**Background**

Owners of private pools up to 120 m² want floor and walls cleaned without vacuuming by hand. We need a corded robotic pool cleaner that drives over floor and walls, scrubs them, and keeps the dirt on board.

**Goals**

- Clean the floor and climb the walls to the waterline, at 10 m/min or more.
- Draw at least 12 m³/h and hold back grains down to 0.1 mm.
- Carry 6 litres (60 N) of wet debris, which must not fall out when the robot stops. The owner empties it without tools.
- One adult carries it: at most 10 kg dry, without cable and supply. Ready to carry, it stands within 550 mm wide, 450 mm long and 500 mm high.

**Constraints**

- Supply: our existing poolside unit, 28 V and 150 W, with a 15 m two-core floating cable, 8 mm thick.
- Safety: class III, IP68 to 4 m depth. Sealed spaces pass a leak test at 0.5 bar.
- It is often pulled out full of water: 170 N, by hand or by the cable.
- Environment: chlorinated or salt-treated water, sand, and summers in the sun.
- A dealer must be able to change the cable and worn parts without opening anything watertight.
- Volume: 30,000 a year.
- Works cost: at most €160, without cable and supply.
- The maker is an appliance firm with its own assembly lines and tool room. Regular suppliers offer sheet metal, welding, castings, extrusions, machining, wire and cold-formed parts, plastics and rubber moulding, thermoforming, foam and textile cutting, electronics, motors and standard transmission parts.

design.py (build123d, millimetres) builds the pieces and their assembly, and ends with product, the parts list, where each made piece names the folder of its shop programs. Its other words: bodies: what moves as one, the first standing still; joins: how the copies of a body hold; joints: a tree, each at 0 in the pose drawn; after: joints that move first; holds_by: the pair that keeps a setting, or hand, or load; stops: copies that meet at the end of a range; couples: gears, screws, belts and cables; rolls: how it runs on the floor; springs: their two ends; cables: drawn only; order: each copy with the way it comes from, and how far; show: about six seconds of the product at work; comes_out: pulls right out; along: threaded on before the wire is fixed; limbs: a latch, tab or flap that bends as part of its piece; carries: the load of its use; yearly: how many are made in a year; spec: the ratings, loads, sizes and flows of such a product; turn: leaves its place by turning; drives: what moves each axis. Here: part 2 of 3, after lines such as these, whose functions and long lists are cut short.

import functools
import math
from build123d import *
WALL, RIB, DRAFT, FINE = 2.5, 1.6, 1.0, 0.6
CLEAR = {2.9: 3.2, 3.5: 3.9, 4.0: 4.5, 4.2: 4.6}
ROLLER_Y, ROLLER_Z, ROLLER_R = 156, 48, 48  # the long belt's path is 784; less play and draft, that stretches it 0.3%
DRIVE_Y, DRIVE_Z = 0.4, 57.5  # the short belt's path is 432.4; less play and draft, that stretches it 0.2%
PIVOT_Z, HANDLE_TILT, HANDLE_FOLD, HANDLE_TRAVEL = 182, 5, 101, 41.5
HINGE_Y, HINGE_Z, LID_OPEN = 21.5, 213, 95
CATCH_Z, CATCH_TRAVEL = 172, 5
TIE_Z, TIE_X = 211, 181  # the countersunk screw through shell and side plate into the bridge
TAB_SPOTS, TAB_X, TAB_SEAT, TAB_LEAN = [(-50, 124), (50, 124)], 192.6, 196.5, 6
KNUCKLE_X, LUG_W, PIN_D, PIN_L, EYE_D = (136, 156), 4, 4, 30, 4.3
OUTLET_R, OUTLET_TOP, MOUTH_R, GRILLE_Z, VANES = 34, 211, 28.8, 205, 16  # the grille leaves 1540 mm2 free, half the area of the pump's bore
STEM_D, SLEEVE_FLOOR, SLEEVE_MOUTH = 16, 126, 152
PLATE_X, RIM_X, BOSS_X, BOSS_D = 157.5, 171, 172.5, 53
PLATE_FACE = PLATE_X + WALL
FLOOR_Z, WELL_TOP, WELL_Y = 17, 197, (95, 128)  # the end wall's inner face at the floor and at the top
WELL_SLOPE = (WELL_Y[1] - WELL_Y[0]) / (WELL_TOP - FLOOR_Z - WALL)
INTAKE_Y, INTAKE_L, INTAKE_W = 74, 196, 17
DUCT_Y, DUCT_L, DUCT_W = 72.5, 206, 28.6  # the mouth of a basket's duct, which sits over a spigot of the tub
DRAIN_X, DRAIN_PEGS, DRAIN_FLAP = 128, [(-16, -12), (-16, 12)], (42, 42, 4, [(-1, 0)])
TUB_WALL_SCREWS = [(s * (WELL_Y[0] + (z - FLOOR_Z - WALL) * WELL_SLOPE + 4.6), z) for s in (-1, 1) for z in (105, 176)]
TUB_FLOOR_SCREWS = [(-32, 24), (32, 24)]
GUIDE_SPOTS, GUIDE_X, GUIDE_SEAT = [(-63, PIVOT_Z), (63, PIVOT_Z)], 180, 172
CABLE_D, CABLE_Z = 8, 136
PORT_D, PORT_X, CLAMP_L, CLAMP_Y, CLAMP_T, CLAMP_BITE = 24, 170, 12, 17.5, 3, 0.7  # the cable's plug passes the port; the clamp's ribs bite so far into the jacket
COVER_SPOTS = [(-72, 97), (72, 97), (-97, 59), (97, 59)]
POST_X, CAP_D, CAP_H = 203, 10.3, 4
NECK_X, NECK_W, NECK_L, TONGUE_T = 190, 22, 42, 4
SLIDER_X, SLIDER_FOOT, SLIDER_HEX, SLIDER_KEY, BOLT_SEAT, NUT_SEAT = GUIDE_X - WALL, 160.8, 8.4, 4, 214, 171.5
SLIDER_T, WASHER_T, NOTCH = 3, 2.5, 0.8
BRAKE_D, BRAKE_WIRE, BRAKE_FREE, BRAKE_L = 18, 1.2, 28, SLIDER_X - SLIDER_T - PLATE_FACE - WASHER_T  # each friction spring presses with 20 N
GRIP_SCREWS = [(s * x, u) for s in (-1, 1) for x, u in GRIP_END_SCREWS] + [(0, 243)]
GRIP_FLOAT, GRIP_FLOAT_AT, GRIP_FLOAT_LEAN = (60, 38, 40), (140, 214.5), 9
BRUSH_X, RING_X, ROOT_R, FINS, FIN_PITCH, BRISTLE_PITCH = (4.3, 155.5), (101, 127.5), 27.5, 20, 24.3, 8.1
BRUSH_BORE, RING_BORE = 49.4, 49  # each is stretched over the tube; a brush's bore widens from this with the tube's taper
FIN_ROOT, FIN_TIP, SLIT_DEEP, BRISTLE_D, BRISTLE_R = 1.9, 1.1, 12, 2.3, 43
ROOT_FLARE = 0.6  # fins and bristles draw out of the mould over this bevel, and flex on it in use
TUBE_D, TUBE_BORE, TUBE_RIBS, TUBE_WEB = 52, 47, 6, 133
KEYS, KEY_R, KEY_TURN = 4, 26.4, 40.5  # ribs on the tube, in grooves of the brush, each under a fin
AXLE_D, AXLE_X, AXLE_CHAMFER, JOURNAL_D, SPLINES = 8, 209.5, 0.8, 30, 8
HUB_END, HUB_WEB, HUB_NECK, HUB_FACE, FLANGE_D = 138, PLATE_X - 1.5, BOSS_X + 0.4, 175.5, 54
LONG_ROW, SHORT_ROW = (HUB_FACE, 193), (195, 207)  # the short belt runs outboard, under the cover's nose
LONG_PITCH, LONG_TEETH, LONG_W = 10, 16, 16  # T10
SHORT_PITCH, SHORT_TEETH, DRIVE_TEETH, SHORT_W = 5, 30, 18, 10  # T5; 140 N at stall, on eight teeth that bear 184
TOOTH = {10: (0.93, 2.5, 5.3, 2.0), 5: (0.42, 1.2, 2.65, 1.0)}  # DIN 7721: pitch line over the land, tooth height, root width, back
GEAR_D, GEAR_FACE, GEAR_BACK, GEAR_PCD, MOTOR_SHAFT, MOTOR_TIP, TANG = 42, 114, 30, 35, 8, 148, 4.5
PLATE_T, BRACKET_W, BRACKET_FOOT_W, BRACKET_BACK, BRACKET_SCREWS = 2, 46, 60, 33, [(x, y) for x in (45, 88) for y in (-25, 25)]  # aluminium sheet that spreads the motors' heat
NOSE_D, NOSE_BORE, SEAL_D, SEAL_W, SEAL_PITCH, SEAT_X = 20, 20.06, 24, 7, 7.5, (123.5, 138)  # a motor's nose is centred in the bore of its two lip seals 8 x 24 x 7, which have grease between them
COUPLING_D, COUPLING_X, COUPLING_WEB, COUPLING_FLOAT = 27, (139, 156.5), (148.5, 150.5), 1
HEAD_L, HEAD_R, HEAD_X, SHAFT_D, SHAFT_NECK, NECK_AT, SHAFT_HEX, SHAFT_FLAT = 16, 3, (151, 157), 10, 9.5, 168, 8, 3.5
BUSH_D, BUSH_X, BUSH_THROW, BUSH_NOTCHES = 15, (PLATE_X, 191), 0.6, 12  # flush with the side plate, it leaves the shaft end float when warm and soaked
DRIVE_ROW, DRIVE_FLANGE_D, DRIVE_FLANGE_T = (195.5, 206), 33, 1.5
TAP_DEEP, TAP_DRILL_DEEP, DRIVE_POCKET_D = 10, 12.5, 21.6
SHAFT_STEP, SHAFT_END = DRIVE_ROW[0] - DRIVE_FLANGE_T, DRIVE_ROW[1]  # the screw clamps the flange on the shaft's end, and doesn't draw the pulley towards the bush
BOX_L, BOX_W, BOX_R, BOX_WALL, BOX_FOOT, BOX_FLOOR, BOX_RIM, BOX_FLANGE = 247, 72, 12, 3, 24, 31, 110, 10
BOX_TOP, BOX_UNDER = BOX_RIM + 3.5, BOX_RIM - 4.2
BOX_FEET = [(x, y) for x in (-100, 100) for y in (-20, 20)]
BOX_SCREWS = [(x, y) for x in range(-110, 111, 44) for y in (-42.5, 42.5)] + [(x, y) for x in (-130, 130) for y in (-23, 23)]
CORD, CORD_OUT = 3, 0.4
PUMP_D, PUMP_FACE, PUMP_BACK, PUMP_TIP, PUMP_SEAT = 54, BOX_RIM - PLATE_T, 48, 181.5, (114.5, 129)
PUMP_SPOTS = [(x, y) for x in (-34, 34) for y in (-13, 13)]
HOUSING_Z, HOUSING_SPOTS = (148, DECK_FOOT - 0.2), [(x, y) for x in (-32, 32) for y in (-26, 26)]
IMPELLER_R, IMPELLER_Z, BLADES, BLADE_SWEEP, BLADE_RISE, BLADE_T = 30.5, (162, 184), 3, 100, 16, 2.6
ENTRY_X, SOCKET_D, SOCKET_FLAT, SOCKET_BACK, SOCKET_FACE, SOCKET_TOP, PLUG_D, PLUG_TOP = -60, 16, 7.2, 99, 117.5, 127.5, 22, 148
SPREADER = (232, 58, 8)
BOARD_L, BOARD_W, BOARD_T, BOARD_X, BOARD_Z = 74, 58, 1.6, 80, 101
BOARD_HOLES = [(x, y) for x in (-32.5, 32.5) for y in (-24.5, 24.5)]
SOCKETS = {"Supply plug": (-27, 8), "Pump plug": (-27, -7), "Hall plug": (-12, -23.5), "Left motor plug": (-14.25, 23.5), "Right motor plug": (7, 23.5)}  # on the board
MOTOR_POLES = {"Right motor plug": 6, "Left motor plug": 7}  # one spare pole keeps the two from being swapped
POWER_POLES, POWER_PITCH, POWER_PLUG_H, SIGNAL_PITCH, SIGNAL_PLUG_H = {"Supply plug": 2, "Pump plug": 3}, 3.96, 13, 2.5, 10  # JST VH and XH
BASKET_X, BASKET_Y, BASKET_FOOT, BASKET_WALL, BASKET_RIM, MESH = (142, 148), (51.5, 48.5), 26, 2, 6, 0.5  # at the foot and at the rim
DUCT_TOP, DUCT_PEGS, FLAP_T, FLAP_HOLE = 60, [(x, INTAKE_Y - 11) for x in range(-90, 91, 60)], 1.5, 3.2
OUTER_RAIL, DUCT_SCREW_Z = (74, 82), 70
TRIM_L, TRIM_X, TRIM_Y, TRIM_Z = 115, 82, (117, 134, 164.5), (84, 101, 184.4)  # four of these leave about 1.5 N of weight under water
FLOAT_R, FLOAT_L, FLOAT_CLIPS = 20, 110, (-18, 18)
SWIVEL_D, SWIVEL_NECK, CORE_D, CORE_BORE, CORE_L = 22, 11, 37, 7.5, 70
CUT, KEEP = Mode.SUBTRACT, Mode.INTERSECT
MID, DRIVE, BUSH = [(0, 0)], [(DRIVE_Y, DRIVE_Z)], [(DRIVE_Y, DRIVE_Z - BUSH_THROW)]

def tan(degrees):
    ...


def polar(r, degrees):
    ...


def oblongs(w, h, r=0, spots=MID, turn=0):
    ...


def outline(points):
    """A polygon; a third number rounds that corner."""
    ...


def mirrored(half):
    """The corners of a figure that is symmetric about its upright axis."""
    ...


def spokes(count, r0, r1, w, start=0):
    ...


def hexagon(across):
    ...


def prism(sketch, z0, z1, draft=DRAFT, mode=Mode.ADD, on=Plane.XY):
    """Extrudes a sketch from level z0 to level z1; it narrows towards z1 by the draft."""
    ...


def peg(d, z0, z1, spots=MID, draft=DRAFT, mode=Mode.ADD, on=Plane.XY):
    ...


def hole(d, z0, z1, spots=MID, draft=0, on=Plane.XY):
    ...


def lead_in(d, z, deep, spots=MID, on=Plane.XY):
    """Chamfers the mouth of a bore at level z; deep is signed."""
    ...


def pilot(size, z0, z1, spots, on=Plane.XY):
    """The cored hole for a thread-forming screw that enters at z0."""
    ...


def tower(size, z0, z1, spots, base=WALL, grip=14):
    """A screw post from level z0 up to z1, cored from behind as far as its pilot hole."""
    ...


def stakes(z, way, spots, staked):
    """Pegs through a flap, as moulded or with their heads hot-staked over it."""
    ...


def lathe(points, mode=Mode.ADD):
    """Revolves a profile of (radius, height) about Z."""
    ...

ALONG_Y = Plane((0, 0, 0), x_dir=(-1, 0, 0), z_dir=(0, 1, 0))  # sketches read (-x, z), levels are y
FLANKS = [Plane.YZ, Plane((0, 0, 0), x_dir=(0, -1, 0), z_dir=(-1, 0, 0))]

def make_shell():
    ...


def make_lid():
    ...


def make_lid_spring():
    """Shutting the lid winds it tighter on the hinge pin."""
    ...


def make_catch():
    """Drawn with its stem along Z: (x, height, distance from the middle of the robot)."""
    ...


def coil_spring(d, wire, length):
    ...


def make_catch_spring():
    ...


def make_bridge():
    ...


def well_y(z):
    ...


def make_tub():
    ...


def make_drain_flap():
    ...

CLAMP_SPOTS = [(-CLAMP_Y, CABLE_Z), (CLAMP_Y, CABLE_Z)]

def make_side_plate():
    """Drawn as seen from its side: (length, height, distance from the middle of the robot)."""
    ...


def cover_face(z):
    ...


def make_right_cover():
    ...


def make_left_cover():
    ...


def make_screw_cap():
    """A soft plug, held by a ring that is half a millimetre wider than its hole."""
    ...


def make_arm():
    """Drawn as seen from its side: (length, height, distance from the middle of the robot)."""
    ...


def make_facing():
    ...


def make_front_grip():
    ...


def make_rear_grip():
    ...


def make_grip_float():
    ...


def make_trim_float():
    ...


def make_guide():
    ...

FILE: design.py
def make_slider():
    with BuildPart() as slider:
        lathe([(2.75, SLIDER_X), (13.5, SLIDER_X), (14, SLIDER_X - 0.5), (14, SLIDER_X - SLIDER_T), (6.5, SLIDER_X - SLIDER_T), (6.3, SLIDER_FOOT + 0.4), (5.9, SLIDER_FOOT), (2.75, SLIDER_FOOT)])
        prism(hexagon(SLIDER_HEX), SLIDER_X, SLIDER_X + SLIDER_KEY, FINE)  # keyed in the arm's stub, it holds the nut while the bolt is turned
        hole(5.5, SLIDER_X, SLIDER_X + SLIDER_KEY)
        prism(hexagon(8.3), SLIDER_FOOT, NUT_SEAT, FINE, CUT)
    return slider.part


def make_friction_spring():
    """It presses the slider on the guide and a washer on the side plate, so that the handle stays where it is put."""
    return coil_spring(BRAKE_D, BRAKE_WIRE, BRAKE_L)


# ======== Rollers and belts

def make_roller_tube():
    x0, x1 = BRUSH_X
    middle, floor = (x0 + x1) / 2, TUBE_WEB + WALL
    with BuildPart() as tube:
        for end in (x0, x1):
            peg(TUBE_D, middle, end, draft=0.55)
            prism(spokes(KEYS, TUBE_BORE / 2 + 0.1, KEY_R + 0.4, 3.2, KEY_TURN), middle, end, 0.55)
        hole(TUBE_BORE, x0, TUBE_WEB, draft=0.55)
        hole(TUBE_BORE - 1, x1, floor, draft=0.55)
        peg(JOURNAL_D + 4.6, floor, x1 - 0.5, draft=FINE)  # a ribbed socket, which the hub fills
        prism(spokes(TUBE_RIBS, JOURNAL_D / 2, TUBE_BORE / 2 + 0.4, 2.2), floor, x1 - 1, FINE)
        hole(JOURNAL_D + 0.15, HUB_NECK, floor, draft=FINE)
        lead_in(JOURNAL_D - 0.4, x1 - 0.5, -0.8)
        prism(spokes(TUBE_RIBS, 11.5, JOURNAL_D / 2 + 1, 3.1), floor, x1 - 4, FINE)  # keys
        hole(AXLE_D + 0.4, TUBE_WEB, floor)
        lead_in(AXLE_D + 0.4, TUBE_WEB, 0.8)
        lead_in(AXLE_D + 0.4, floor, -0.8)
        hole(4, TUBE_WEB, floor, [polar(19.7, 360 * (k + 0.5) / TUBE_RIBS) for k in range(TUBE_RIBS)])  # flood holes
    return tube.part


BRUSHES = {"Brush": (BRUSH_X[0], RING_X[0], 4, 1), "End brush": (BRUSH_X[1], RING_X[1], 1, 0)}  # at the tube's end, at the ring, flaps in a fin, bristles left out


def brush_sleeve(name):
    narrow, wide, flaps, skip = BRUSHES[name]
    x0, x1 = sorted((narrow, wide))
    rows, sunk = [(0, x0 + BRISTLE_PITCH * (k + 0.5)) for k in range(skip, 3 * flaps)], ROOT_R - 0.2
    with BuildPart() as fin:
        section = mirrored([(FIN_ROOT / 2 + ROOT_FLARE, sunk), (FIN_ROOT / 2, sunk + ROOT_FLARE + 0.2), (FIN_TIP / 2, ROLLER_R - 0.1)])
        prism(outline([(r, across) for across, r in section]), x0 + 0.5, x1 - 0.5, 0)
        for k in range(1, flaps):
            prism(oblongs(4, 1.6, 0, [(0, x0 + k * FIN_PITCH - 0.5)]), ROLLER_R, ROLLER_R - SLIT_DEEP, FINE, CUT, Plane.YZ)
        prism(outline([(ROOT_R - 2, BRUSH_X[0] + 3), (ROLLER_R, BRUSH_X[0] + 1), (ROLLER_R, BRUSH_X[1] - 6), (ROOT_R - 2, BRUSH_X[1] - 0.5)]), -2, 2, 0, KEEP, Plane.XZ)
    with BuildPart() as bristles:
        peg(BRISTLE_D, sunk, BRISTLE_R, rows, 1.7, on=Plane.YZ)
        peg(BRISTLE_D + 2 * ROOT_FLARE, sunk, sunk + ROOT_FLARE + 0.3, rows, 40, on=Plane.YZ)
    with BuildPart() as brush:
        peg(2 * ROOT_R, x0, x1, draft=0)
        hole(BRUSH_BORE, narrow, wide, draft=-0.55)
        with PolarLocations(0, FINS, 90 / FINS):
            add([fin.part, bristles.part.rotate(Axis.Z, 180 / FINS)])
        prism(spokes(KEYS, TUBE_BORE / 2, KEY_R, 3, KEY_TURN), x0, x1, 0, CUT)
    return brush.part


def make_brush():
    return brush_sleeve("Brush")


def make_end_brush():
    return brush_sleeve("End brush")


def make_climbing_ring():
    with BuildPart() as ring:
        peg(2 * ROLLER_R, *RING_X, draft=0)
        hole(RING_BORE, *RING_X)
    return ring.part


def make_divider():
    """The roller's inner bearing: pushed into the tube, and kept there by its twin."""
    face, r = BRUSH_X[0], TUBE_BORE / 2
    with BuildPart() as divider:
        lathe([(AXLE_D / 2 + 0.15, 0.9), (AXLE_D / 2 + 0.75, 0.3), (ROOT_R + 0.4, 0.3), (ROOT_R + 1, 1), (ROOT_R + 1, face - 0.6), (ROOT_R + 0.4, face), (r + 0.04, face), (r - 0.03, face + 7), (r - 0.6, face + 8),
               (r - 2, face + 8), (r - 2.2, 2.8), (6.6, 2.8), (6.4, face + 8), (AXLE_D / 2 + 0.8, face + 8), (AXLE_D / 2 + 0.27, face + 7.2)])
        hole(7, 0, face, [polar(14, 60 * k) for k in range(6)])
    return divider.part


def make_axle():
    with BuildPart() as axle:
        Cylinder(AXLE_D / 2, 2 * AXLE_X)
        chamfer(axle.edges().filter_by(GeomType.CIRCLE), AXLE_CHAMFER)
    return axle.part


def make_hub():
    floor = HUB_WEB + WALL
    with BuildPart() as hub:
        peg(JOURNAL_D, HUB_NECK, HUB_END, draft=FINE)
        chamfer(hub.edges().sort_by(Axis.Z)[0], 0.8)
        peg(FLANGE_D, HUB_NECK, HUB_FACE)
        hole(24.2, HUB_FACE, floor, draft=FINE)
        lead_in(24.1, HUB_FACE, -0.8)
        prism(spokes(SPLINES, 10.2, 13, 3.2, 180 / SPLINES), floor, HUB_FACE - 1, FINE)
        hole(24.2, HUB_END, HUB_WEB, draft=FINE)
        prism(spokes(TUBE_RIBS, 9, 17, 3.3), HUB_END, HUB_WEB - 3, FINE, CUT)  # the tube's keys lie in these slots
        prism(spokes(TUBE_RIBS, 9, 18, 6), HUB_END, HUB_END + 2.5, 30, CUT)
        hole(AXLE_D + 0.4, HUB_WEB, floor)
        lead_in(AXLE_D + 0.4, HUB_WEB, 0.8)
        lead_in(AXLE_D + 0.4, floor, -0.8)
    return hub.part


def land_r(pitch, teeth):
    return pitch * teeth / (2 * math.pi) - TOOTH[pitch][0]


def toothed(pitch, teeth, start=0):
    """A timing pulley's outline."""
    r, (_, high, root, _) = land_r(pitch, teeth), TOOTH[pitch]
    half, deep = root / 2 + 0.06 * pitch, high + 0.15
    with BuildSketch() as sketch:
        Circle(r)
        with PolarLocations(r, teeth, start):
            Polygon((0.5, -half - 0.2), (0.5, half + 0.2), (-deep, half - deep * tan(25)), (-deep, deep * tan(25) - half), align=None, mode=CUT)
    return sketch.sketch


def make_roller_pulley():
    spigot, long_r, short_r = PLATE_X + 1.5, land_r(LONG_PITCH, LONG_TEETH), land_r(SHORT_PITCH, SHORT_TEETH)
    with BuildPart() as pulley:
        peg(FLANGE_D, LONG_ROW[1], SHORT_ROW[0])
        prism(toothed(LONG_PITCH, LONG_TEETH), *LONG_ROW[::-1], FINE)
        prism(toothed(SHORT_PITCH, SHORT_TEETH), *SHORT_ROW, FINE)
        for r, face, deep in ((long_r, LONG_ROW[0], 1.8), (short_r, SHORT_ROW[1], -0.8)):  # each belt is stretched on over a chamfer
            lathe([(r - abs(deep), face), (r + 0.5, face), (r + 0.5, face + deep), (r, face + deep)], CUT)
        for face, web, d in ((LONG_ROW[0], LONG_ROW[1], 39.6), (SHORT_ROW[1], SHORT_ROW[0], 40.4)):
            hole(d, face, web, draft=FINE)
            prism(spokes(SPLINES, 9, 21, RIB + 0.2), web, face + math.copysign(1, web - face), FINE)
        peg(20.2, LONG_ROW[1], spigot, draft=FINE)
        peg(20.2, SHORT_ROW[0], SHORT_ROW[1], draft=FINE)
        prism(spokes(SPLINES, 8, 11.9, 4.3), LONG_ROW[1], spigot + 3, FINE)
        prism(spokes(SPLINES, 7, 11.5, 3.6), spigot + 3, spigot + 0.5, 30)  # pointed, the splines find their grooves
        hole(15.2, SHORT_ROW[1], spigot + WALL, draft=FINE)
        lead_in(15.1, SHORT_ROW[1], -0.5)
        hole(AXLE_D + 0.4, spigot, spigot + WALL)
        lead_in(AXLE_D + 0.4, spigot, 1)
    return pulley.part


def belt(pitch, width, first, second, span, cleats=0):
    """An endless toothed belt round pulleys of so many teeth, at the origin and at (span, 0)."""
    (r0, r1), (over, high, root, back) = (land_r(pitch, n) for n in (first, second)), TOOTH[pitch]
    lean = math.degrees(math.asin((r1 - r0) / span))
    run, wraps = polar(span, lean)[0], ((0, r0, first), (span, r1, second))

    def loop(out):
        with BuildSketch() as sketch:
            with BuildLine():
                ends = [[Vector(x, 0) + Vector(polar(r + out, a)) for a in (90 + lean, tip, -90 - lean)] for (x, r, _), tip in zip(wraps, (180, 0))]
                for points in ends:
                    ThreePointArc(*points)
                Line(ends[0][0], ends[1][0])
                Line(ends[0][2], ends[1][2])
            make_face()
        return sketch.sketch

    places = [Pos(x, 0) * Rot(0, 0, tip + 360 * k / n) * Pos(r, 0) for (x, r, n), tip, wrap in zip(wraps, (180, 0), (90 - lean, 90 + lean)) for k in range(-n, n) if abs(360 * k / n) <= wrap]
    count = round(run / pitch)
    places += [Rot(0, 0, s * (90 + lean)) * Pos(r0, -s * run * k / count) for s in (1, -1) for k in range(1, count)]
    tip = root / 2 - high * tan(25)
    with BuildSketch() as section:
        add(loop(back))
        add(loop(0), mode=CUT)
        with Locations(places):
            Polygon((0.3, -root / 2), (0.3, root / 2), (-high, tip), (-high, -tip), align=None)
            if cleats:
                Polygon((back - 0.5, -3), (back + cleats, -2.2), (back + cleats, 2.2), (back - 0.5, 3), align=None)
    with BuildPart() as part:
        extrude(section.sketch, width)
    return part.part


SHORT_SPAN, SHORT_LEAN = math.hypot(ROLLER_Y - DRIVE_Y, DRIVE_Z - ROLLER_Z), math.degrees(math.atan2(ROLLER_Z - DRIVE_Z, ROLLER_Y - DRIVE_Y))


def make_long_belt():
    return belt(LONG_PITCH, LONG_W, LONG_TEETH, LONG_TEETH, 2 * ROLLER_Y, cleats=0.8)


def make_short_belt():
    return belt(SHORT_PITCH, SHORT_W, DRIVE_TEETH, SHORT_TEETH, SHORT_SPAN)


def flatted(d, flat):
    with BuildSketch() as sketch:
        Circle(d / 2)
        with Locations((0, flat + d / 2)):
            Rectangle(d, d, mode=CUT)
    return sketch.sketch


DRIVE_RIBS = (6, 5.5, DRIVE_POCKET_D / 2 + 0.7, RIB)


def make_drive_pulley():
    with BuildPart() as pulley:
        peg(DRIVE_FLANGE_D, DRIVE_ROW[0], SHAFT_STEP)
        prism(toothed(SHORT_PITCH, DRIVE_TEETH, 180 + SHORT_LEAN), *DRIVE_ROW, FINE)
        hole(DRIVE_POCKET_D, DRIVE_ROW[1], DRIVE_ROW[0] + 1, draft=FINE)
        peg(14, DRIVE_ROW[0], DRIVE_ROW[1], draft=FINE)
        prism(spokes(*DRIVE_RIBS), DRIVE_ROW[0], DRIVE_ROW[1] - 0.2, FINE)
        prism(hexagon(SHAFT_HEX + 0.35), DRIVE_ROW[1], SHAFT_STEP, 0.55, CUT)
        prism(hexagon(SHAFT_HEX + 1), SHAFT_STEP, SHAFT_STEP + 0.8, 30, CUT)
    return pulley.part


def make_pulley_flange():
    r, ring = DRIVE_FLANGE_D / 2, DRIVE_POCKET_D / 2
    with BuildPart() as flange:
        lathe([(2.2, 0), (ring - 1.65, 0), (ring - 1.5, -1.2), (ring - 0.4, -1.2), (ring - 0.15, 0), (r - 2, 0), (r, 0.4), (r, DRIVE_FLANGE_T), (2.2, DRIVE_FLANGE_T)])
        prism(spokes(*DRIVE_RIBS), 0, -1.3, 0, CUT)  # keyed by the pulley's ribs
    return flange.part


def make_drive_shaft():
    """Its head lies in the coupling. Head and pulley straddle the bush, which carries the shaft and sets it lengthwise."""
    r, neck = SHAFT_D / 2, SHAFT_NECK / 2
    with BuildPart() as shaft:
        lathe([(0, HEAD_X[1]), (r, HEAD_X[1]), (r, NECK_AT), (neck, NECK_AT + 0.6), (neck, SHAFT_STEP), (0, SHAFT_STEP)])
        prism(oblongs(HEAD_L, SHAFT_D, HEAD_R), *HEAD_X, 0)
        prism(hexagon(SHAFT_HEX), SHAFT_STEP, SHAFT_END, 0)
        lathe([(0, SHAFT_END), (2, SHAFT_END), (2, SHAFT_END - TAP_DEEP), (1.65, SHAFT_END - TAP_DEEP), (1.65, SHAFT_END - TAP_DRILL_DEEP), (0, SHAFT_END - TAP_DRILL_DEEP - 1.65 / tan(59))], CUT)
    return shaft.part


def make_coupling():
    """Two slots at right angles, for the motor's tang and the shaft's head: it floats, and neither shaft loads the other."""
    slots = [(TANG + 0.05, MOTOR_SHAFT + 2 * COUPLING_FLOAT), (HEAD_L + 2 * COUPLING_FLOAT, SHAFT_D + 0.1)]
    with BuildPart() as coupling:
        peg(COUPLING_D, *COUPLING_WEB[::-1])
        for (w, h), floor, mouth, wall in zip(slots, COUPLING_WEB, COUPLING_X, (3.6, 2.8)):
            way = math.copysign(1, floor - mouth)
            prism(oblongs(w + 2 * wall, h + 2 * wall, 5), floor, mouth, FINE)
            prism(oblongs(w + 0.2, h + 0.2, 1), mouth, floor, FINE, CUT)
            prism(oblongs(w + 1.6, h + 1.6, 1.6), mouth, mouth + way * 0.8, 45, CUT)
    return coupling.part


def make_bush():
    """An eccentric. Drawn out of its notches and turned by its hexagon, it changes the short belt's path by 0.6 a notch."""
    (a, b), outside, face = BUSH_X, [(0, -BUSH_THROW)], SHAFT_STEP - 0.15
    with BuildPart() as bush:
        peg(BUSH_D, b, a, outside, FINE)
        chamfer(bush.edges().sort_by(Axis.Z)[0], 0.4)
        prism(hexagon(17).moved(Pos(outside[0])), b, face)
        prism(spokes(BUSH_NOTCHES // 2, 6.5, 9.1, 1.9).moved(Pos(outside[0])), b, b - 2, FINE)  # keys
        hole(SHAFT_D + 0.45, a, NECK_AT + 2, draft=FINE)
        hole(SHAFT_NECK + 0.68, NECK_AT + 2, face, draft=0.55)
        lead_in(SHAFT_D + 0.35, a, 0.4)
    return bush.part


# ======== Motor box and pump

def box_outline(out=0):
    return oblongs(BOX_L + 2 * out, BOX_W + 2 * out, BOX_R + out)


GEAR_SPOTS = [polar(GEAR_PCD / 2, a) for a in range(45, 360, 90)]
BRACKET_SPOTS = [(s * x, s * (DRIVE_Y + y)) for s in (1, -1) for x, y in BRACKET_SCREWS]
BRACKET_DROP = DRIVE_Z - BOX_FLOOR - BOX_WALL  # from the motor's axis to the floor


def seat(inside, floor, mouth, bored, spots=MID, on=Plane.XY):
    """The stepped bore for a motor's nose and its two seals; as moulded, or bored to size."""
    stock, draft = (0, 0) if bored else (0.4, 0.55)
    hole(NOSE_BORE - stock, floor, inside, spots, draft, on)
    hole(SEAL_D - stock, mouth, floor, spots, draft, on)
    hole(SEAL_D + 0.8, mouth, mouth - 0.9, spots, 34, on)


def box_body(bored):
    """Only the two shafts pass through its walls: every screw hole is blind."""
    floor, under = BOX_FLOOR + BOX_WALL, BOX_UNDER
    with BuildPart() as box:
        prism(box_outline(), BOX_RIM, BOX_FLOOR)
        prism(box_outline(BOX_FLANGE), BOX_RIM, under)
        peg(7, under, under - 8, BOX_SCREWS)
        prism(oblongs(2, 9, 0, [(x, y * 0.92) for x, y in BOX_SCREWS if abs(y) > 30]), under, under - 7)
        for flank in FLANKS:
            peg(SEAL_D + 5.5, BOX_L / 2 - 2.5, SEAT_X[1], DRIVE, on=flank)
        prism(box_outline(-BOX_WALL), BOX_RIM, floor, mode=CUT)
        for flank in FLANKS:
            seat(GEAR_FACE, *SEAT_X, bored, DRIVE, flank)
        peg(9, BOX_FLOOR, BOX_FOOT, BOX_FEET)
        pilot(3.5, BOX_FOOT, BOX_FOOT + 7.7, BOX_FEET)
        peg(7.8, BOX_FLOOR, floor - 10.7, BRACKET_SPOTS)
        pilot(3.5, floor, floor - 8.2, BRACKET_SPOTS)
        pilot(3.5, BOX_RIM, BOX_RIM - 10.6, BOX_SCREWS)
        with BuildSketch() as groove:
            add(box_outline(CORD_OUT + 1.9))
            add(box_outline(CORD_OUT - 1.9), mode=CUT)
        prism(groove.sketch, BOX_RIM, BOX_RIM - 0.77 * CORD, 0, CUT)
    return box.part


def make_motor_box():
    return box_body(bored=True)


def bracket_corners(upright, foot):
    """Half the bracket's outline at each end, as (across, along), from where the upright and the foot begin."""
    w, wide, top, back = BRACKET_W / 2, BRACKET_FOOT_W / 2, upright + BRACKET_DROP - 2 * PLATE_T + GEAR_D / 2 + 0.5, foot - (GEAR_FACE - PLATE_T - BRACKET_BACK)
    return [(w, top, 8)], [(w, foot - 4, 1.5), (wide, foot - 4, 3), (wide, back, 3)]


def make_motor_bracket():
    """It holds a gearmotor by its face, and leads its heat through paste into 47 cm2 of the box's wetted floor."""
    t, floor, face = PLATE_T, -BRACKET_DROP, GEAR_FACE
    top, foot = bracket_corners(floor + 2 * t, face - t)
    with BuildPart() as bracket:
        prism(outline(mirrored([(BRACKET_W / 2, floor + 2 * t), *top])), face, face + t, 0)
        prism(outline(mirrored([(BRACKET_W / 2, face - t), *foot])), floor, floor + t, 0, on=ALONG_Y)
        revolve(oblongs(BRACKET_W, t, 0, [(0, floor + t / 2)]).moved(Pos(0, 0, face - t)), Axis((0, floor + 2 * t, face - t), (-1, 0, 0)), 90)
        hole(NOSE_D + 0.4, face, face + t)
        hole(CLEAR[4.0], face, face + t, GEAR_SPOTS)
        hole(CLEAR[3.5], floor, floor + t, [(y, x) for x, y in BRACKET_SCREWS], on=ALONG_Y)
    return bracket.part


def make_gasket():
    with BuildPart() as gasket:
        with BuildSketch(Plane.YZ):
            with Locations((BOX_W / 2 + CORD_OUT, 0)):
                Circle(CORD / 2)
        sweep(path=box_outline(CORD_OUT).wire())
    return gasket.part


BOARD_SPOTS = [(BOARD_X + x, y) for x, y in BOARD_HOLES]
SPREADER_HOLES = [(NOSE_D + 0.4, MID), (CLEAR[4.2], PUMP_SPOTS), (30, [(ENTRY_X, 0)])]
SPREADER_NOTCH = 7.6  # round the board's posts


def box_cover_body(bored):
    with BuildPart() as cover:
        prism(box_outline(BOX_FLANGE), BOX_RIM, BOX_TOP)
        prism(box_outline(-BOX_WALL - 0.3), BOX_RIM, BOX_RIM - 3, 5)
        prism(box_outline(-BOX_WALL - 2.3), BOX_RIM - 3, BOX_RIM, mode=CUT)
        prism(oblongs(BOX_L - 6, 2, 0, [(0, -35), (0, 35)]), BOX_TOP, BOX_TOP + 6)
        prism(oblongs(2, 70, 0, [(x, 0) for x in (-98, 0, 50, 98)]), BOX_TOP, BOX_TOP + 5)
        peg(SEAL_D + 5.5, BOX_TOP, PUMP_SEAT[1])
        seat(BOX_RIM, *PUMP_SEAT, bored)
        peg(8.9, BOX_TOP, BOX_RIM + 13.2, PUMP_SPOTS)
        pilot(4.2, BOX_RIM, BOX_RIM + 10.7, PUMP_SPOTS)
        peg(6.4, BOX_RIM, BOARD_Z, BOARD_SPOTS)
        pilot(2.9, BOARD_Z, BOX_RIM + 0.5, BOARD_SPOTS)
        tower(3.5, BOX_TOP, HOUSING_Z[0], HOUSING_SPOTS, 3.5, 11)
        prism(flatted(SOCKET_D + 0.3, SOCKET_FLAT + 0.15).moved(Pos(ENTRY_X, 0)), BOX_TOP, BOX_RIM, mode=CUT)
        hole(CLEAR[3.5], BOX_TOP, BOX_RIM, BOX_SCREWS, FINE)
    return cover.part


def make_box_cover():
    return box_cover_body(bored=True)


def spreader_corners():
    """A strip with round corners, notched for the board's posts."""
    (length, width, r), half = SPREADER, SPREADER_NOTCH / 2
    (near, _), (far, _), y = BOARD_SPOTS[0], BOARD_SPOTS[-1], BOARD_HOLES[-1][1] - half
    side = [(-length / 2, width / 2, r), (near - half, width / 2, 1), (near - half, y, 3), (near + half, y, 3), (near + half, width / 2, 1), (far - half, width / 2, 1), (far - half, y, 3), (length / 2, y, 1)]
    return [(x, -y, r) for x, y, r in side] + side[::-1]


def make_heat_spreader():
    """The pump motor's flange is screwed against it; it leads the heat through conductive tape into 120 cm2 of the wetted cover."""
    with BuildPart() as spreader:
        prism(outline(spreader_corners()), 0, PLATE_T, 0)
        for d, spots in SPREADER_HOLES:
            hole(d, 0, PLATE_T, spots)
    return spreader.part


def clamp_hollows():
    """Two pockets that leave three ribs, the cable's bed with its flared mouth, and a notch for each screw."""
    grip = CABLE_D / 2 - CLAMP_BITE
    with BuildPart() as hollows:
        prism(oblongs(3.2, PORT_D, 0, [(-8.1, 0), (-2.9, 0)]), 0, PORT_D / 2, FINE)
        peg(PORT_D - 5, -CLAMP_L, 0, draft=0, mode=KEEP, on=Plane.YZ)
        revolve(outline([(-CLAMP_L, 0), (CLAMP_T, 0), (CLAMP_T, grip + 2.2), (1, grip + 0.6), (0.4, grip), (-CLAMP_L, grip)]), Axis.X)
        peg(CLEAR[3.5], 0, CLAMP_T, [(-CLAMP_Y, 0), (CLAMP_Y, 0)], 0, on=Plane.YZ)
    return hollows.part


def make_cable_clamp():
    """One of two halves, drawn with the cable along X. The side plate's port forces them together, and the chassis takes the cable's pull."""
    r, foot = PORT_D / 2, -CLAMP_L
    with BuildPart() as flange:
        prism(oblongs(CLAMP_T, 2 * CLAMP_Y + 12, 0, [(CLAMP_T / 2, 0)]), 0, r + 4, FINE)
        prism(oblongs(2 * CLAMP_Y + 10, PORT_D + 5, PORT_D + 5), -1, CLAMP_T + 1, 0, KEEP, Plane.YZ)
    with BuildPart() as clamp:
        revolve(outline([(foot + 0.2, 0), (1, 0), (1, r - 0.1), (foot + 1.6, r - 0.22), (foot + 0.4, r - 1.4)]), Axis.X, 180)
        add(flange.part)
        add(clamp_hollows(), mode=CUT)
    return clamp.part


def blade_section(share, r0, r1, z0, z1, lean=0):
    """An upright section through a blade at that share of its sweep; heights count from its underside. The blades are left-handed: turned anticlockwise, they lift the water."""
    rise = IMPELLER_Z[0] + 1.5 + share * BLADE_RISE
    return outline([(r0, z0), (r1, z0), (r1 + (z1 - z0) * tan(lean), z1), (r0, z1)]).moved(Rot(0, 0, -share * BLADE_SWEEP) * Pos(0, 0, rise) * Plane.XZ.location)

def make_impeller():
    z0, z1 = IMPELLER_Z
    with BuildPart() as blade:
        loft([blade_section(k / 10, 6.5, IMPELLER_R, 0, BLADE_T) for k in range(11)])
    with BuildPart() as root:  # under a blade the hub's draft runs the other way
        loft([blade_section(k / 10, 6, 7.55, -2.5 - k / 10 * BLADE_RISE, 1, FINE) for k in range(11)])
    with BuildPart() as impeller:
        lathe([(0, z0), (7.5, z0), (7.25, z1 - 1, 0.5), (6.3, z1), (0, z1)])
        with PolarLocations(0, BLADES):
            add(root.part)
            add(blade.part)
        split(bisect_by=Plane.XY.offset(z0))
        prism(flatted(MOTOR_SHAFT + 0.45, SHAFT_FLAT + 0.22), z0, PUMP_TIP, 0.55, CUT)
        hole(4.4, PUMP_TIP, z1)
    return impeller.part


def make_pump_housing():
    (z0, z1), bore = HOUSING_Z, OUTLET_R - WALL
    with BuildPart() as housing:
        lathe([(bore + 3, z0), (OUTLET_R + 3.5, z0), (OUTLET_R + 3.4, z0 + 3, 1), (OUTLET_R + 0.6, z0 + 4.5, 2), (OUTLET_R - 0.1, z1), (bore - 0.3, z1), (bore + 0.2, z0 + 4, 4)])
        for x, y in HOUSING_SPOTS:
            prism(oblongs(13, 10, 10, [(0.965 * x, 0.965 * y)], math.degrees(math.atan2(y, x))), z0, z0 + 3.5)
        hole(CLEAR[3.5], z0, z0 + 4, HOUSING_SPOTS)
    return housing.part


def poles(count, x=0, y=0):
    return [(x, y + POWER_PITCH * (k - (count - 1) / 2)) for k in range(count)]


def make_board():
    with BuildPart() as board:
        prism(oblongs(BOARD_L, BOARD_W, 3), 0, BOARD_T, 0)
        hole(CLEAR[2.9], 0, BOARD_T, BOARD_HOLES)
        hole(1.7, 0, BOARD_T, [spot for name, count in POWER_POLES.items() for spot in poles(count, *SOCKETS[name])])
    return board.part


# ======== Baskets

def basket_sides(z, inset=0):
    """Half length, inner side and outer side of the basket at a height."""
    t = (z - BASKET_FOOT) / (WELL_TOP - BASKET_FOOT)
    return BASKET_X[0] + t * (BASKET_X[1] - BASKET_X[0]) - inset, BASKET_Y[0] + t * (BASKET_Y[1] - BASKET_Y[0]) + inset, well_y(z) - 2 - inset


def basket_body(inset, top=WELL_TOP + WALL):
    with BuildPart() as body:
        sections = []
        for z in (BASKET_FOOT + inset, top):
            x, y0, y1 = basket_sides(z, inset)
            sections.append(oblongs(2 * x, y1 - y0, 5 - inset, [(0, (y0 + y1) / 2)]).moved(Pos(0, 0, z)))
        loft(sections, ruled=True)
    return body.part


def basket_windows():
    """For the inner side, the outer side and an end: the corners of each window."""
    edge = lambda z: basket_sides(z)[0] - 12
    tiers = [(BASKET_FOOT + 10, 108), (114, WELL_TOP - 10)]
    inner = [[(max(a, -edge(z0)), z0), (min(b, edge(z0)), z0), (min(b, edge(z1)), z1), (max(a, -edge(z1)), z1)] for z0, z1 in tiers for a, b in ((-200, -61), (-55, -3), (3, 55), (61, 200))]
    outer = [[(s * x, z0), (s * edge(z0), z0), (s * edge(z1), z1), (s * x, z1)] for s in (1, -1) for x, z0, z1 in ((3, OUTER_RAIL[1], tiers[1][1]), (DUCT_L / 2 + 4, tiers[0][0], OUTER_RAIL[0]))]
    end = [[(basket_sides(z0)[1] + 10, z0), (basket_sides(z0)[2] - 10, z0), (basket_sides(z1)[2] - 10, z1), (basket_sides(z1)[1] + 10, z1)] for z0, z1 in tiers]
    return inner, outer, end


def duct_screw_face():
    return Plane((0, basket_sides(DUCT_SCREW_Z)[2] + 0.9, DUCT_SCREW_Z), x_dir=(-1, 0, 0), z_dir=(0, 1, 0))


def basket_frame(staked):
    """The frame is moulded over the four cloths, which lie flush with its inside."""
    (x, y0, y1), (inner, outer, end), duct = basket_sides(WELL_TOP), basket_windows(), [(0, DUCT_Y)]
    with BuildPart() as windows:
        for corners in inner:
            prism(outline(corners), BASKET_Y[1] - 1, BASKET_Y[0] + 3, 0, on=ALONG_Y)
        for corners in outer:
            prism(outline(corners), 90, 130, 0, on=ALONG_Y)
        for corners in end:
            for s in (1, -1):
                prism(outline(corners), s * (BASKET_X[0] - 3), s * (BASKET_X[1] + 1), 0, on=Plane.YZ)
    with BuildPart() as basket:
        add(basket_body(0))
        prism(oblongs(2 * (x + BASKET_RIM), y1 - y0 + 2 * BASKET_RIM - 1, 6, [(0, (y0 + y1 - 1) / 2)]), WELL_TOP, WELL_TOP + WALL)
        add(basket_body(BASKET_WALL, WELL_TOP + 4), mode=CUT)
        add(windows.part, mode=CUT)
        add(mesh_panels(), mode=CUT)
        peg(6, -1.9, 0, draft=10, on=duct_screw_face())
        prism(oblongs(3.6, 1) + oblongs(1, 3.6), 0, -0.8, 5, CUT, duct_screw_face())
        prism(oblongs(DUCT_L + 2 * BASKET_WALL, DUCT_W + 2 * BASKET_WALL, 8, duct), BASKET_FOOT + 1, DUCT_TOP)
        prism(oblongs(DUCT_L, DUCT_W, 6, duct), BASKET_FOOT, DUCT_TOP - BASKET_WALL, mode=CUT)
        prism(oblongs(INTAKE_L, INTAKE_W - 1, 4, [(0, INTAKE_Y + 1.5)]), DUCT_TOP - BASKET_WALL, DUCT_TOP, mode=CUT)
        stakes(DUCT_TOP, 1, DUCT_PEGS, staked)
    return basket.part


def make_basket():
    return basket_frame(staked=True)


def mesh_planes():
    """The backs of the cloths in the basket's inner side, outer side and two ends."""
    low, high = basket_sides(BASKET_FOOT, BASKET_WALL - MESH), basket_sides(WELL_TOP, BASKET_WALL - MESH)
    lean = [(b - a) / (WELL_TOP - BASKET_FOOT) for a, b in zip(low, high)]
    return [Plane((0, low[1], BASKET_FOOT), (-1, 0, 0), (0, 1, -lean[1])), Plane((0, low[2], BASKET_FOOT), (1, 0, 0), (0, -1, lean[2])),
            Plane((-low[0], 0, BASKET_FOOT), (0, 1, 0), (1, 0, lean[0])), Plane((low[0] - MESH, 0, BASKET_FOOT), (0, 1, 0), (1, 0, -lean[0]))]


def mesh_corners(side):
    z0, z1 = BASKET_FOOT + 5, WELL_TOP - 5
    stretch = math.hypot(1, WELL_SLOPE) if side == "outer" else 1
    edges = [(basket_sides(z, 6)[1:] if side == "end" else (-basket_sides(z, 6)[0], basket_sides(z, 6)[0]), (z - BASKET_FOOT) * stretch) for z in (z0, z1)]
    return [(round(span[k], 1), round(h, 1)) for (span, h), k in zip((edges[0], edges[0], edges[1], edges[1]), (0, 1, 1, 0))]


def mesh_panel(side):
    # Woven filter cloth with 100 micron openings, drawn as a closed sheet
    with BuildPart() as panel:
        prism(outline(mesh_corners(side)), 0, MESH, 0)
    return panel.part


def mesh_panels():
    return [mesh_panel(side).moved(plane.location) for side, plane in zip(("inner", "outer", "end", "end"), mesh_planes())]


def make_inner_mesh():
    return mesh_panel("inner")


def make_outer_mesh():
    return mesh_panel("outer")


def make_end_mesh():
    return mesh_panel("end")


INLET_FLAP = (DUCT_L + 2, DUCT_W + 2.4, 4, [(0, DUCT_Y)])


def make_inlet_flap():
    with BuildPart() as flap:
        prism(oblongs(*INLET_FLAP), 0, FLAP_T, 0)
        hole(FLAP_HOLE, 0, FLAP_T, DUCT_PEGS)
    return flap.part


# ======== Cable floats

def capsule(inset):
    r, half = FLOAT_R - inset, FLOAT_L / 2 - inset
    with BuildPart() as body:
        revolve(outline([(-half, 0), (half, 0), (half, r, r - 1), (-half, r, r - 1)]), Axis.X, 180)
    return body.part


def make_float_half():
    with BuildPart() as ribs:  # they shut the foam core in, or centre the swivel
        prism(oblongs(RIB + 0.2, 2 * FLOAT_R, 0, [(s * (CORE_L + RIB - 0.4) / 2, 0) for s in (1, -1)]), FLOAT_R, 0, FINE)
        add(capsule(1), mode=KEEP)
        hole(SWIVEL_D + 0.4, -FLOAT_L, FLOAT_L, on=Plane.YZ)
    with BuildPart() as half:
        add(capsule(0))
        add(capsule(2), mode=CUT)
        add(ribs.part)
        hole(SWIVEL_NECK + 0.4, -FLOAT_L, FLOAT_L, on=Plane.YZ)
        for x in FLOAT_CLIPS:  # a loop on one side snaps over a barb on the other
            prism(oblongs(3, 3.4, 0, [(x - 6, FLOAT_R + 0.1), (x + 6, FLOAT_R + 0.1)]), 0, 5)
            prism(oblongs(15, 1.6, 0, [(x, FLOAT_R + 0.95)]), 0, -7.5)
            prism(oblongs(9, 3, 0, [(x, FLOAT_R + 1.5)]), 0, -4.1, mode=CUT)
            prism(outline([(1 - FLOAT_R, 0), (-FLOAT_R, 0), (-FLOAT_R - 1, 2.5), (-FLOAT_R - 1, 4), (1 - FLOAT_R, 4)]), x - 4, x + 4, 0, on=Plane.YZ)
    return half.part


def make_float_core():
    # Slit along one side like pipe lagging, it is pushed sideways over the cable; the slit closes and is left off
    with BuildPart() as core:
        peg(CORE_D, -CORE_L / 2, CORE_L / 2, draft=0)
        hole(CORE_BORE, -CORE_L / 2, CORE_L / 2)
    return core.part


# ======== Bought parts

def cross_recess(d, top):
    prism(spokes(2, -0.45 * d, 0.45 * d, 0.22 * d).face(), top, top - 0.4 * d, 0, CUT)
    prism(oblongs(0.22 * d, 0.9 * d), top, top - 0.4 * d, 0, CUT)


def pan_screw(d, length, tapping=True):
    r, head, high = d / 2, 0.95 * d if tapping else d, 0.83 * d if tapping else 0.775 * d
    point = [(0.1 * d, -length), (r, 0.8 * d - length)] if tapping else [(r - 0.45, -length), (r, 0.48 - length)]
    with BuildPart() as screw:
        lathe([(0, -length), *point, (r, 0), (head, 0), (head, 0.5 * high), (0.63 * head, high), (0, high)])
        cross_recess(d, high)
    return screw.part


def countersunk_screw(d, length):
    with BuildPart() as screw:
        lathe([(0, -length), (0.15, -length), (d / 2, 1.2 * d - length), (d / 2, -d / 2), (d, 0), (0, 0)])
        cross_recess(d, 0)
    return screw.part


def make_pivot_bolt():
    with BuildPart() as bolt:
        lathe([(0, -50), (1.9, -50), (2.5, -49.4), (2.5, 0), (4.25, 0), (4.25, 4.5), (3.85, 5), (0, 5)])
        prism(hexagon(4), 5, 2.25, 0, CUT)
    return bolt.part


def make_pivot_nut():
    with BuildPart() as nut:
        prism(hexagon(8), 0, 4.7, 0)
        peg(7.5, 4.7, 6.2, draft=20)
        hole(5, 0, 6.2)
    return nut.part


def make_button_screw():
    with BuildPart() as screw:
        lathe([(0, -8), (1.55, -8), (2, -7.52), (2, 0), (3.8, 0), (3.8, 0.35), (3.3, 1.1), (1.55, 2.2), (0, 2.2)])
        prism(hexagon(2.5), 2.2, 0.9, 0, CUT)
    return screw.part


def make_hinge_pin():
    # The ridges along its middle half, which lock it between the bridge's ears, are left off
    r = PIN_D / 2
    with BuildPart() as pin:
        lathe([(0, 0), (r - 0.4, 0), (r, 0.4), (r, PIN_L - 0.4), (r - 0.4, PIN_L), (0, PIN_L)])
    return pin.part


def ring(points):
    with BuildPart() as part:
        lathe(points)
    return part.part


def make_friction_washer():
    return ring([(6.5, 0), (12, 0), (12, WASHER_T), (6.5, WASHER_T)])


def make_lip_seal():
    r = SEAL_D / 2 + 0.1
    return ring([(4.3, 0), (r - 0.5, 0), (r, 0.6), (r, SEAL_W), (r - 1.8, SEAL_W), (r - 1.8, 1.8), (6.3, 1.8), (6, 5.8), (4.6, 5.8), (3.8, 4.6), (4.6, 2.2)])


def make_socket_seal():
    with BuildPart() as seal:
        Torus(10, 1)
    return seal.part


def make_cable_socket():
    r = SOCKET_D / 2
    with BuildPart() as socket:
        lathe([(0, SOCKET_BACK), (r - 0.8, SOCKET_BACK), (r, SOCKET_BACK + 0.8), (r, BOX_TOP), (8.8, BOX_TOP), (8.8, BOX_TOP + 1.5), (11.4, BOX_TOP + 1.5), (11.4, BOX_TOP), (13, BOX_TOP), (13, SOCKET_FACE),
               (r, SOCKET_FACE), (r, SOCKET_TOP - 0.8), (r - 0.8, SOCKET_TOP), (5.5, SOCKET_TOP), (5.5, SOCKET_FACE), (0, SOCKET_FACE)])
        prism(oblongs(SOCKET_D, 2, 0, [(0, SOCKET_FLAT + 1)]), SOCKET_BACK, BOX_TOP, 0, CUT)
    return socket.part


def make_socket_nut():
    with BuildPart() as nut:
        prism(hexagon(24), 0, 8, 0)
        hole(SOCKET_D, 0, 8)
    return nut.part


def make_cable_plug():
    """Moulded on the cable, with a ring that screws onto the socket."""
    r, thread, foot = PLUG_D / 2, SOCKET_D / 2, SOCKET_FACE + 1
    return ring([(0, foot), (5.4, foot), (5.4, SOCKET_TOP), (thread, SOCKET_TOP), (thread, foot), (r, foot), (r, foot + 14), (8, foot + 15), (7.5, PLUG_TOP - 7), (5.5, PLUG_TOP), (0, PLUG_TOP)])


def make_blind_grommet():
    r = PORT_D / 2
    return ring([(0, 0), (r - 1.5, 0), (r - 1.5, -9), (r - 0.5, -9), (r + 0.2, -8), (r + 0.2, -0.7), (r - 0.1, -0.6), (r - 0.1, 0), (r + 2, 0), (r + 1.5, 2), (0, 2)])


def swivel_half(way):
    """The stator (-1) with its socket, or the rotor (1) with its spigot."""
    r, end, fit = SWIVEL_NECK / 2, FLOAT_L / 2, 7 - 0.03 * way
    outside = [(0, end + 1), (r, end + 1), (r, end - 3.2), (r + 1.5, end - 3.2), (SWIVEL_D / 2, end - 14), (SWIVEL_D / 2, 0.05), (fit, 0.05)]
    return ring([(x, way * z) for x, z in outside] + [(fit, 0.1 * way - 20), (0, 0.1 * way - 20)])


def motor_nose(face, end):
    return [(NOSE_D / 2, face), (NOSE_D / 2, end - 0.6), (NOSE_D / 2 - 0.6, end)]


def make_gearmotor():
    r = GEAR_D / 2
    with BuildPart() as motor:
        lathe([(0, GEAR_BACK), (r - 4, GEAR_BACK), (r - 3, GEAR_BACK + 1), (r - 3, GEAR_BACK + 9), (r - 0.5, GEAR_BACK + 9), (r - 0.5, GEAR_FACE - 37), (r - 2, GEAR_FACE - 37), (r - 2, GEAR_FACE - 35), (r, GEAR_FACE - 35),
               (r, GEAR_FACE - 1.5), (r - 1.5, GEAR_FACE), *motor_nose(GEAR_FACE, SEAT_X[0] - 0.5), (4.05, SEAT_X[0] - 0.5), (4.05, GEAR_FACE - 16), (0, GEAR_FACE - 16)])
        hole(4, GEAR_FACE, GEAR_FACE - 9, GEAR_SPOTS)
    return motor.part


def motor_shaft(z0, z1, flats, long, tapped=0):
    """flats: where the mill has cut its end, for so long."""
    with BuildPart() as shaft:
        lathe([(0, z0), (MOTOR_SHAFT / 2, z0), (MOTOR_SHAFT / 2, z1 - 1), (MOTOR_SHAFT / 2 - 0.5, z1), (0, z1)])
        prism(flats, z1 - long, z1, 0, CUT)
        if tapped:
            hole(4, z1, z1 - tapped)
    return shaft.part


def make_gearmotor_shaft():
    return motor_shaft(GEAR_FACE - 15.9, MOTOR_TIP, oblongs(4, 10, 0, [(s * (TANG / 2 + 2), 0) for s in (1, -1)]), MOTOR_TIP - COUPLING_X[0] + 0.4)


def make_pump_rotor():
    return motor_shaft(PUMP_BACK + 6.1, PUMP_TIP, oblongs(10, 4, 0, [(0, SHAFT_FLAT + 2)]), PUMP_TIP - IMPELLER_Z[0] + 0.5, TAP_DEEP)


def make_pump_motor():
    r = PUMP_D / 2
    with BuildPart() as motor:
        lathe([(0, PUMP_BACK), (r - 2, PUMP_BACK), (r, PUMP_BACK + 2), (r, PUMP_BACK + 12), (r - 0.6, PUMP_BACK + 12), (r - 0.6, PUMP_FACE - 12), (r, PUMP_FACE - 12), (r, PUMP_FACE), *motor_nose(PUMP_FACE, PUMP_FACE + 6), (0, PUMP_FACE + 6)])
        prism(oblongs(79, 38, 6), PUMP_FACE - 4, PUMP_FACE, 0)
        hole(CLEAR[4.2], PUMP_FACE - 4, PUMP_FACE, PUMP_SPOTS)
        hole(MOTOR_SHAFT + 0.1, PUMP_FACE + 6, PUMP_BACK + 6)
    return motor.part


def power_plug(count):
    wide = count * POWER_PITCH
    with BuildPart() as plug:
        prism(oblongs(8.5, wide), 0, 3.2, 0)
        prism(oblongs(6.4, wide), 3.2, POWER_PLUG_H, 0)
        prism(oblongs(1.6, wide - 3, 0, [(-3.9, 0)]), 3.2, 11, 0)  # the latch, which keys it
        prism(oblongs(1.14, 1.14, 0, poles(count)), 0, -3.4, 0)
    return plug.part


def signal_plug(count):
    wide = (count + 1) * SIGNAL_PITCH
    with BuildPart() as plug:
        prism(oblongs(wide, 5.8), 0, 7, 0)
        prism(oblongs(wide - 1.8, 4.1), 7, SIGNAL_PLUG_H, 0)
        prism(oblongs(1, 1.6, 0, [(s * (wide / 2 - 2.5), 2.1) for s in (1, -1)]), 7, 8.5, 0)  # keys
    return plug.part


def block(w, h, high, r=0):
    with BuildPart() as part:
        prism(oblongs(w, h, r), 0, high, 0)
    return part.part


# ======== Where things go

FLIP = Rot(180, 0, 0)
TURNS = [Rot(0, 0, 0), Rot(0, 0, 180)]  # but for its cable, the robot is the same from both ends: rear then front, right then left
SIDES = [turn * Plane.YZ.location for turn in TURNS]
HANDLE = Pos(0, 0, PIVOT_Z) * Rot(-HANDLE_TILT, 0, 0)
ARMS = [HANDLE * side for side in SIDES]
GRIPS = [HANDLE * turn * Plane.XZ.location for turn in TURNS]
DRIVES = [side * Pos(DRIVE_Y, DRIVE_Z) for side in SIDES]
ROLLER_NAMES = ["rear right roller", "front right roller", "front left roller", "rear left roller"]
ROLLERS = [side * Pos(y, ROLLER_Z) for side in SIDES for y in (ROLLER_Y, -ROLLER_Y)]
CATCHES = [turn * Plane((0, 0, 0), x_dir=(-1, 0, 0), z_dir=(0, 1, 0)).location for turn in TURNS]
SEATS = [*(drive * Pos(0, 0, SEAT_X[0]) for drive in DRIVES), Pos(0, 0, PUMP_SEAT[0])]
PORTS = [side * Pos(0, CABLE_Z, PORT_X) for side in SIDES]
HINGES = [turn * Pos(s * sum(KNUCKLE_X) / 2, HINGE_Y, HINGE_Z) * Plane.YZ.location for turn in TURNS for s in (1, -1)]
BOARD = Pos(BOARD_X, 0, BOARD_Z) * FLIP  # it hangs under the cover, parts downward
FLOAT_X, FLOAT_Y, SWIVEL_Y, FLAP_ROOT = -290, 165, 375, INTAKE_Y - 6
FLOATS = [Pos(FLOAT_X, y, FLOAT_R) * Rot(0, 0, 90) for y in (FLOAT_Y, SWIVEL_Y)]  # they lie on the floor to the left of the robot

if __name__ == "__main__":
    shell, lid, catch, catch_spring, bridge, tub, side_plate = make_shell(), make_lid(), make_catch(), make_catch_spring(), make_bridge(), make_tub(), make_side_plate()
    arm, facing, guide, slider, grip_float, screw_cap, drain_flap = make_arm(), make_facing(), make_guide(), make_slider(), make_grip_float(), make_screw_cap(), make_drain_flap()
    roller_tube, brush, climbing_ring, divider, axle, hub, roller_pulley = make_roller_tube(), make_brush(), make_climbing_ring(), make_divider(), make_axle(), make_hub(), make_roller_pulley()
    long_belt, short_belt, drive_pulley, pulley_flange, drive_shaft, bush = make_long_belt(), make_short_belt(), make_drive_pulley(), make_pulley_flange(), make_drive_shaft(), make_bush()
    basket, inner_mesh, outer_mesh, end_mesh, inlet_flap, float_half = make_basket(), make_inner_mesh(), make_outer_mesh(), make_end_mesh(), make_inlet_flap(), make_float_half()
    end_brush, trim_float, motor_bracket, coupling, cable_clamp = make_end_brush(), make_trim_float(), make_motor_bracket(), make_coupling(), make_cable_clamp()
    gearmotor, gearmotor_shaft, lip_seal = make_gearmotor(), make_gearmotor_shaft(), make_lip_seal()
    lid_spring, friction_spring, friction_washer = make_lid_spring(), make_friction_spring(), make_friction_washer()
    screw_42x16, screw_35x9, screw_35x13, screw_35x19, screw_29x9 = pan_screw(4.2, 16), pan_screw(3.5, 9.5), pan_screw(3.5, 13), pan_screw(3.5, 19), pan_screw(2.9, 9.5)
    screw_m4x8, screw_m4x10, tie_screw = make_button_screw(), pan_screw(4, 10, False), countersunk_screw(4, 35)
    hinge_pin, pivot_bolt, pivot_nut = make_hinge_pin(), make_pivot_bolt(), make_pivot_nut()
    meshes = [plane.location for plane in mesh_planes()]
    on_board = lambda name: BOARD * Pos(*SOCKETS[name], BOARD_T)

    assembly = Compound(children=[
        tub,  # Tub-1
        *[turn * Pos(DRAIN_X, 0, FLOOR_Z - FLAP_T) * drain_flap for turn in TURNS],  # Drain flap
        *[turn * Pos(x, 0, 0) * trim_float for turn in TURNS for x in (-TRIM_X, TRIM_X)],  # Trim float
        *[side * side_plate for side in SIDES],  # Side plate
        *[side * Pos(*spot, PLATE_FACE) * screw_42x16 for side in SIDES for spot in TUB_WALL_SCREWS + TUB_FLOOR_SCREWS],  # Plate screw
        *[drive * bush for drive in DRIVES],  # Drive bush
        PORTS[0] * make_blind_grommet(),  # Blind grommet-1
        *[PORTS[1] * Plane((0, 0, 0), x_dir=(0, 0, 1), z_dir=(0, s, 0)).location * cable_clamp for s in (1, -1)],  # Cable clamp
        *[SIDES[1] * Pos(*spot, PORT_X + CLAMP_T) * screw_35x13 for spot in CLAMP_SPOTS],  # Clamp screw
        *[side * guide for side in SIDES],  # Handle guide
        *[side * Pos(*spot, GUIDE_SEAT + WALL) * screw_35x13 for side in SIDES for spot in GUIDE_SPOTS],  # Guide screw
        shell,  # Shell-1
        *[side * Pos(*spot, TAB_SEAT) * screw_42x16 for side in SIDES for spot in TAB_SPOTS],  # Shell screw
        *[side * Pos(0, TIE_Z, TIE_X + 0.2) * tie_screw for side in SIDES],  # Tie screw
        bridge,  # Bridge-1
        *[turn * lid for turn in TURNS],  # Lid
        *[place * Pos(0, 0, -PIN_L / 2) * hinge_pin for place in HINGES],  # Hinge pin
        *[place * lid_spring for place in HINGES],  # Lid spring
        *[place * catch for place in CATCHES],  # Catch
        *[place * Pos(0, CATCH_Z, SLEEVE_FLOOR) * catch_spring for place in CATCHES],  # Catch spring
        SIDES[0] * make_right_cover(),  # Right cover-1
        SIDES[1] * make_left_cover(),  # Left cover-1
        *[side * Pos(*spot, POST_X + WALL) * screw_42x16 for side in SIDES for spot in COVER_SPOTS],  # Cover screw
        *[side * Pos(y, z, cover_face(z) - 0.4) * screw_cap for side in SIDES for y, z in COVER_SPOTS],  # Screw cap

        *[place * arm for place in ARMS],  # Handle arm
        *[place * facing for place in ARMS],  # Arm facing
        *[place * slider for place in ARMS],  # Slider
        *[place * Pos(0, 0, PLATE_FACE + WASHER_T) * friction_spring for place in ARMS],  # Friction spring
        *[place * Pos(0, 0, PLATE_FACE) * friction_washer for place in ARMS],  # Friction washer
        *[place * Pos(0, 0, BOLT_SEAT) * pivot_bolt for place in ARMS],  # Pivot bolt
        *[place * Pos(0, 0, NUT_SEAT) * FLIP * pivot_nut for place in ARMS],  # Pivot nut
        GRIPS[0] * make_front_grip(),  # Front grip shell-1
        GRIPS[1] * make_rear_grip(),  # Rear grip shell-1
        *[place * Pos(*GRIP_FLOAT_AT) * Rot(0, 0, -GRIP_FLOAT_LEAN) * grip_float for place in GRIPS],  # Grip float
        *[GRIPS[1] * Pos(x, u, WALL + TONGUE_T / 2 * bool(x)) * screw_35x19 for x, u in GRIP_SCREWS],  # Grip screw

        *[place * axle for place in ROLLERS[:2]],  # Axle
        *[place * roller_tube for place in ROLLERS],  # Roller tube
        *[place * brush for place in ROLLERS],  # Brush
        *[place * end_brush for place in ROLLERS],  # End brush
        *[place * climbing_ring for place in ROLLERS],  # Climbing ring
        *[place * divider for place in ROLLERS],  # Divider
        *[place * hub for place in ROLLERS],  # Hub
        *[place * roller_pulley for place in ROLLERS],  # Roller pulley
        *[side * Pos(-ROLLER_Y, ROLLER_Z, (sum(LONG_ROW) - LONG_W) / 2) * long_belt for side in SIDES],  # Long belt
        *[drive * Pos(0, 0, (sum(DRIVE_ROW) - SHORT_W) / 2) * Rot(0, 0, SHORT_LEAN) * short_belt for drive in DRIVES],  # Short belt
        *[drive * drive_shaft for drive in DRIVES],  # Drive shaft
        *[drive * coupling for drive in DRIVES],  # Coupling
        *[drive * drive_pulley for drive in DRIVES],  # Drive pulley
        *[drive * Pos(0, 0, DRIVE_ROW[1]) * pulley_flange for drive in DRIVES],  # Pulley flange
        *[drive * Pos(0, 0, DRIVE_ROW[1] + DRIVE_FLANGE_T) * screw_m4x10 for drive in DRIVES],  # Pulley screw

        make_motor_box(),  # Motor box-1
        *[Pos(*spot, BOX_FOOT - WALL) * FLIP * screw_35x9 for spot in BOX_FEET],  # Box foot screw
        *[drive * motor_bracket for drive in DRIVES],  # Motor bracket
        *[Pos(*spot, BOX_FLOOR + BOX_WALL + PLATE_T) * screw_35x9 for spot in BRACKET_SPOTS],  # Bracket screw
        *[drive * gearmotor for drive in DRIVES],  # Gearmotor
        *[drive * gearmotor_shaft for drive in DRIVES],  # Gearmotor output
        *[drive * Pos(*spot, GEAR_FACE + PLATE_T) * screw_m4x8 for drive in DRIVES for spot in GEAR_SPOTS],  # Gearmotor screw
        *[place * Pos(0, 0, k * SEAL_PITCH) * lip_seal for place in SEATS for k in (0, 1)],  # Lip seal
        Pos(0, 0, BOX_RIM - 0.27 * CORD) * make_gasket(),  # Box gasket-1
        make_box_cover(),  # Box cover-1
        *[Pos(*spot, BOX_TOP) * screw_35x13 for spot in BOX_SCREWS],  # Flange screw
        make_pump_motor(),  # Pump motor-1
        make_pump_rotor(),  # Pump rotor-1
        Pos(0, 0, PUMP_FACE) * make_heat_spreader(),  # Heat spreader-1
        *[Pos(*spot, PUMP_FACE - 4) * FLIP * screw_42x16 for spot in PUMP_SPOTS],  # Pump motor screw
        make_impeller(),  # Impeller-1
        Pos(0, 0, IMPELLER_Z[1]) * screw_m4x10,  # Impeller screw-1
        make_pump_housing(),  # Pump housing-1
        *[Pos(*spot, HOUSING_Z[0] + 3.5) * screw_35x13 for spot in HOUSING_SPOTS],  # Housing screw
        BOARD * make_board(),  # Control board-1
        *[BOARD * Pos(*spot, BOARD_T) * screw_29x9 for spot in BOARD_HOLES],  # Board screw
        on_board("Supply plug") * power_plug(2),  # Supply plug-1
        on_board("Pump plug") * power_plug(3),  # Pump plug-1
        on_board("Hall plug") * signal_plug(5),  # Hall plug-1
        on_board("Right motor plug") * signal_plug(MOTOR_POLES["Right motor plug"]),  # Motor plug-1
        on_board("Left motor plug") * signal_plug(MOTOR_POLES["Left motor plug"]),  # Left motor plug-1
        Pos(-98, 0, PUMP_FACE) * FLIP * block(30, 44, 10, 4),  # Desiccant-1
        Pos(ENTRY_X, 0, 0) * make_cable_socket(),  # Cable socket-1
        Pos(ENTRY_X, 0, BOX_TOP + 0.75) * make_socket_seal(),  # Socket seal-1
        Pos(ENTRY_X, 0, BOX_RIM) * FLIP * make_socket_nut(),  # Socket nut-1
        Pos(ENTRY_X, 0, 0) * make_cable_plug(),  # Cable plug-1

        *[turn * basket for turn in TURNS],  # Basket
        *[turn * meshes[0] * inner_mesh for turn in TURNS],  # Inner mesh
        *[turn * meshes[1] * outer_mesh for turn in TURNS],  # Outer mesh
        *[turn * place * end_mesh for turn in TURNS for place in meshes[2:]],  # End mesh
        *[turn * Pos(0, 0, DUCT_TOP) * inlet_flap for turn in TURNS],  # Inlet flap

        *[place * way * float_half for place in FLOATS for way in (Pos(), FLIP)],  # Cable float half
        FLOATS[0] * Rot(0, 90, 0) * make_float_core(),  # Float core-1
        FLOATS[1] * Rot(0, 90, 0) * swivel_half(-1),  # Swivel stator-1
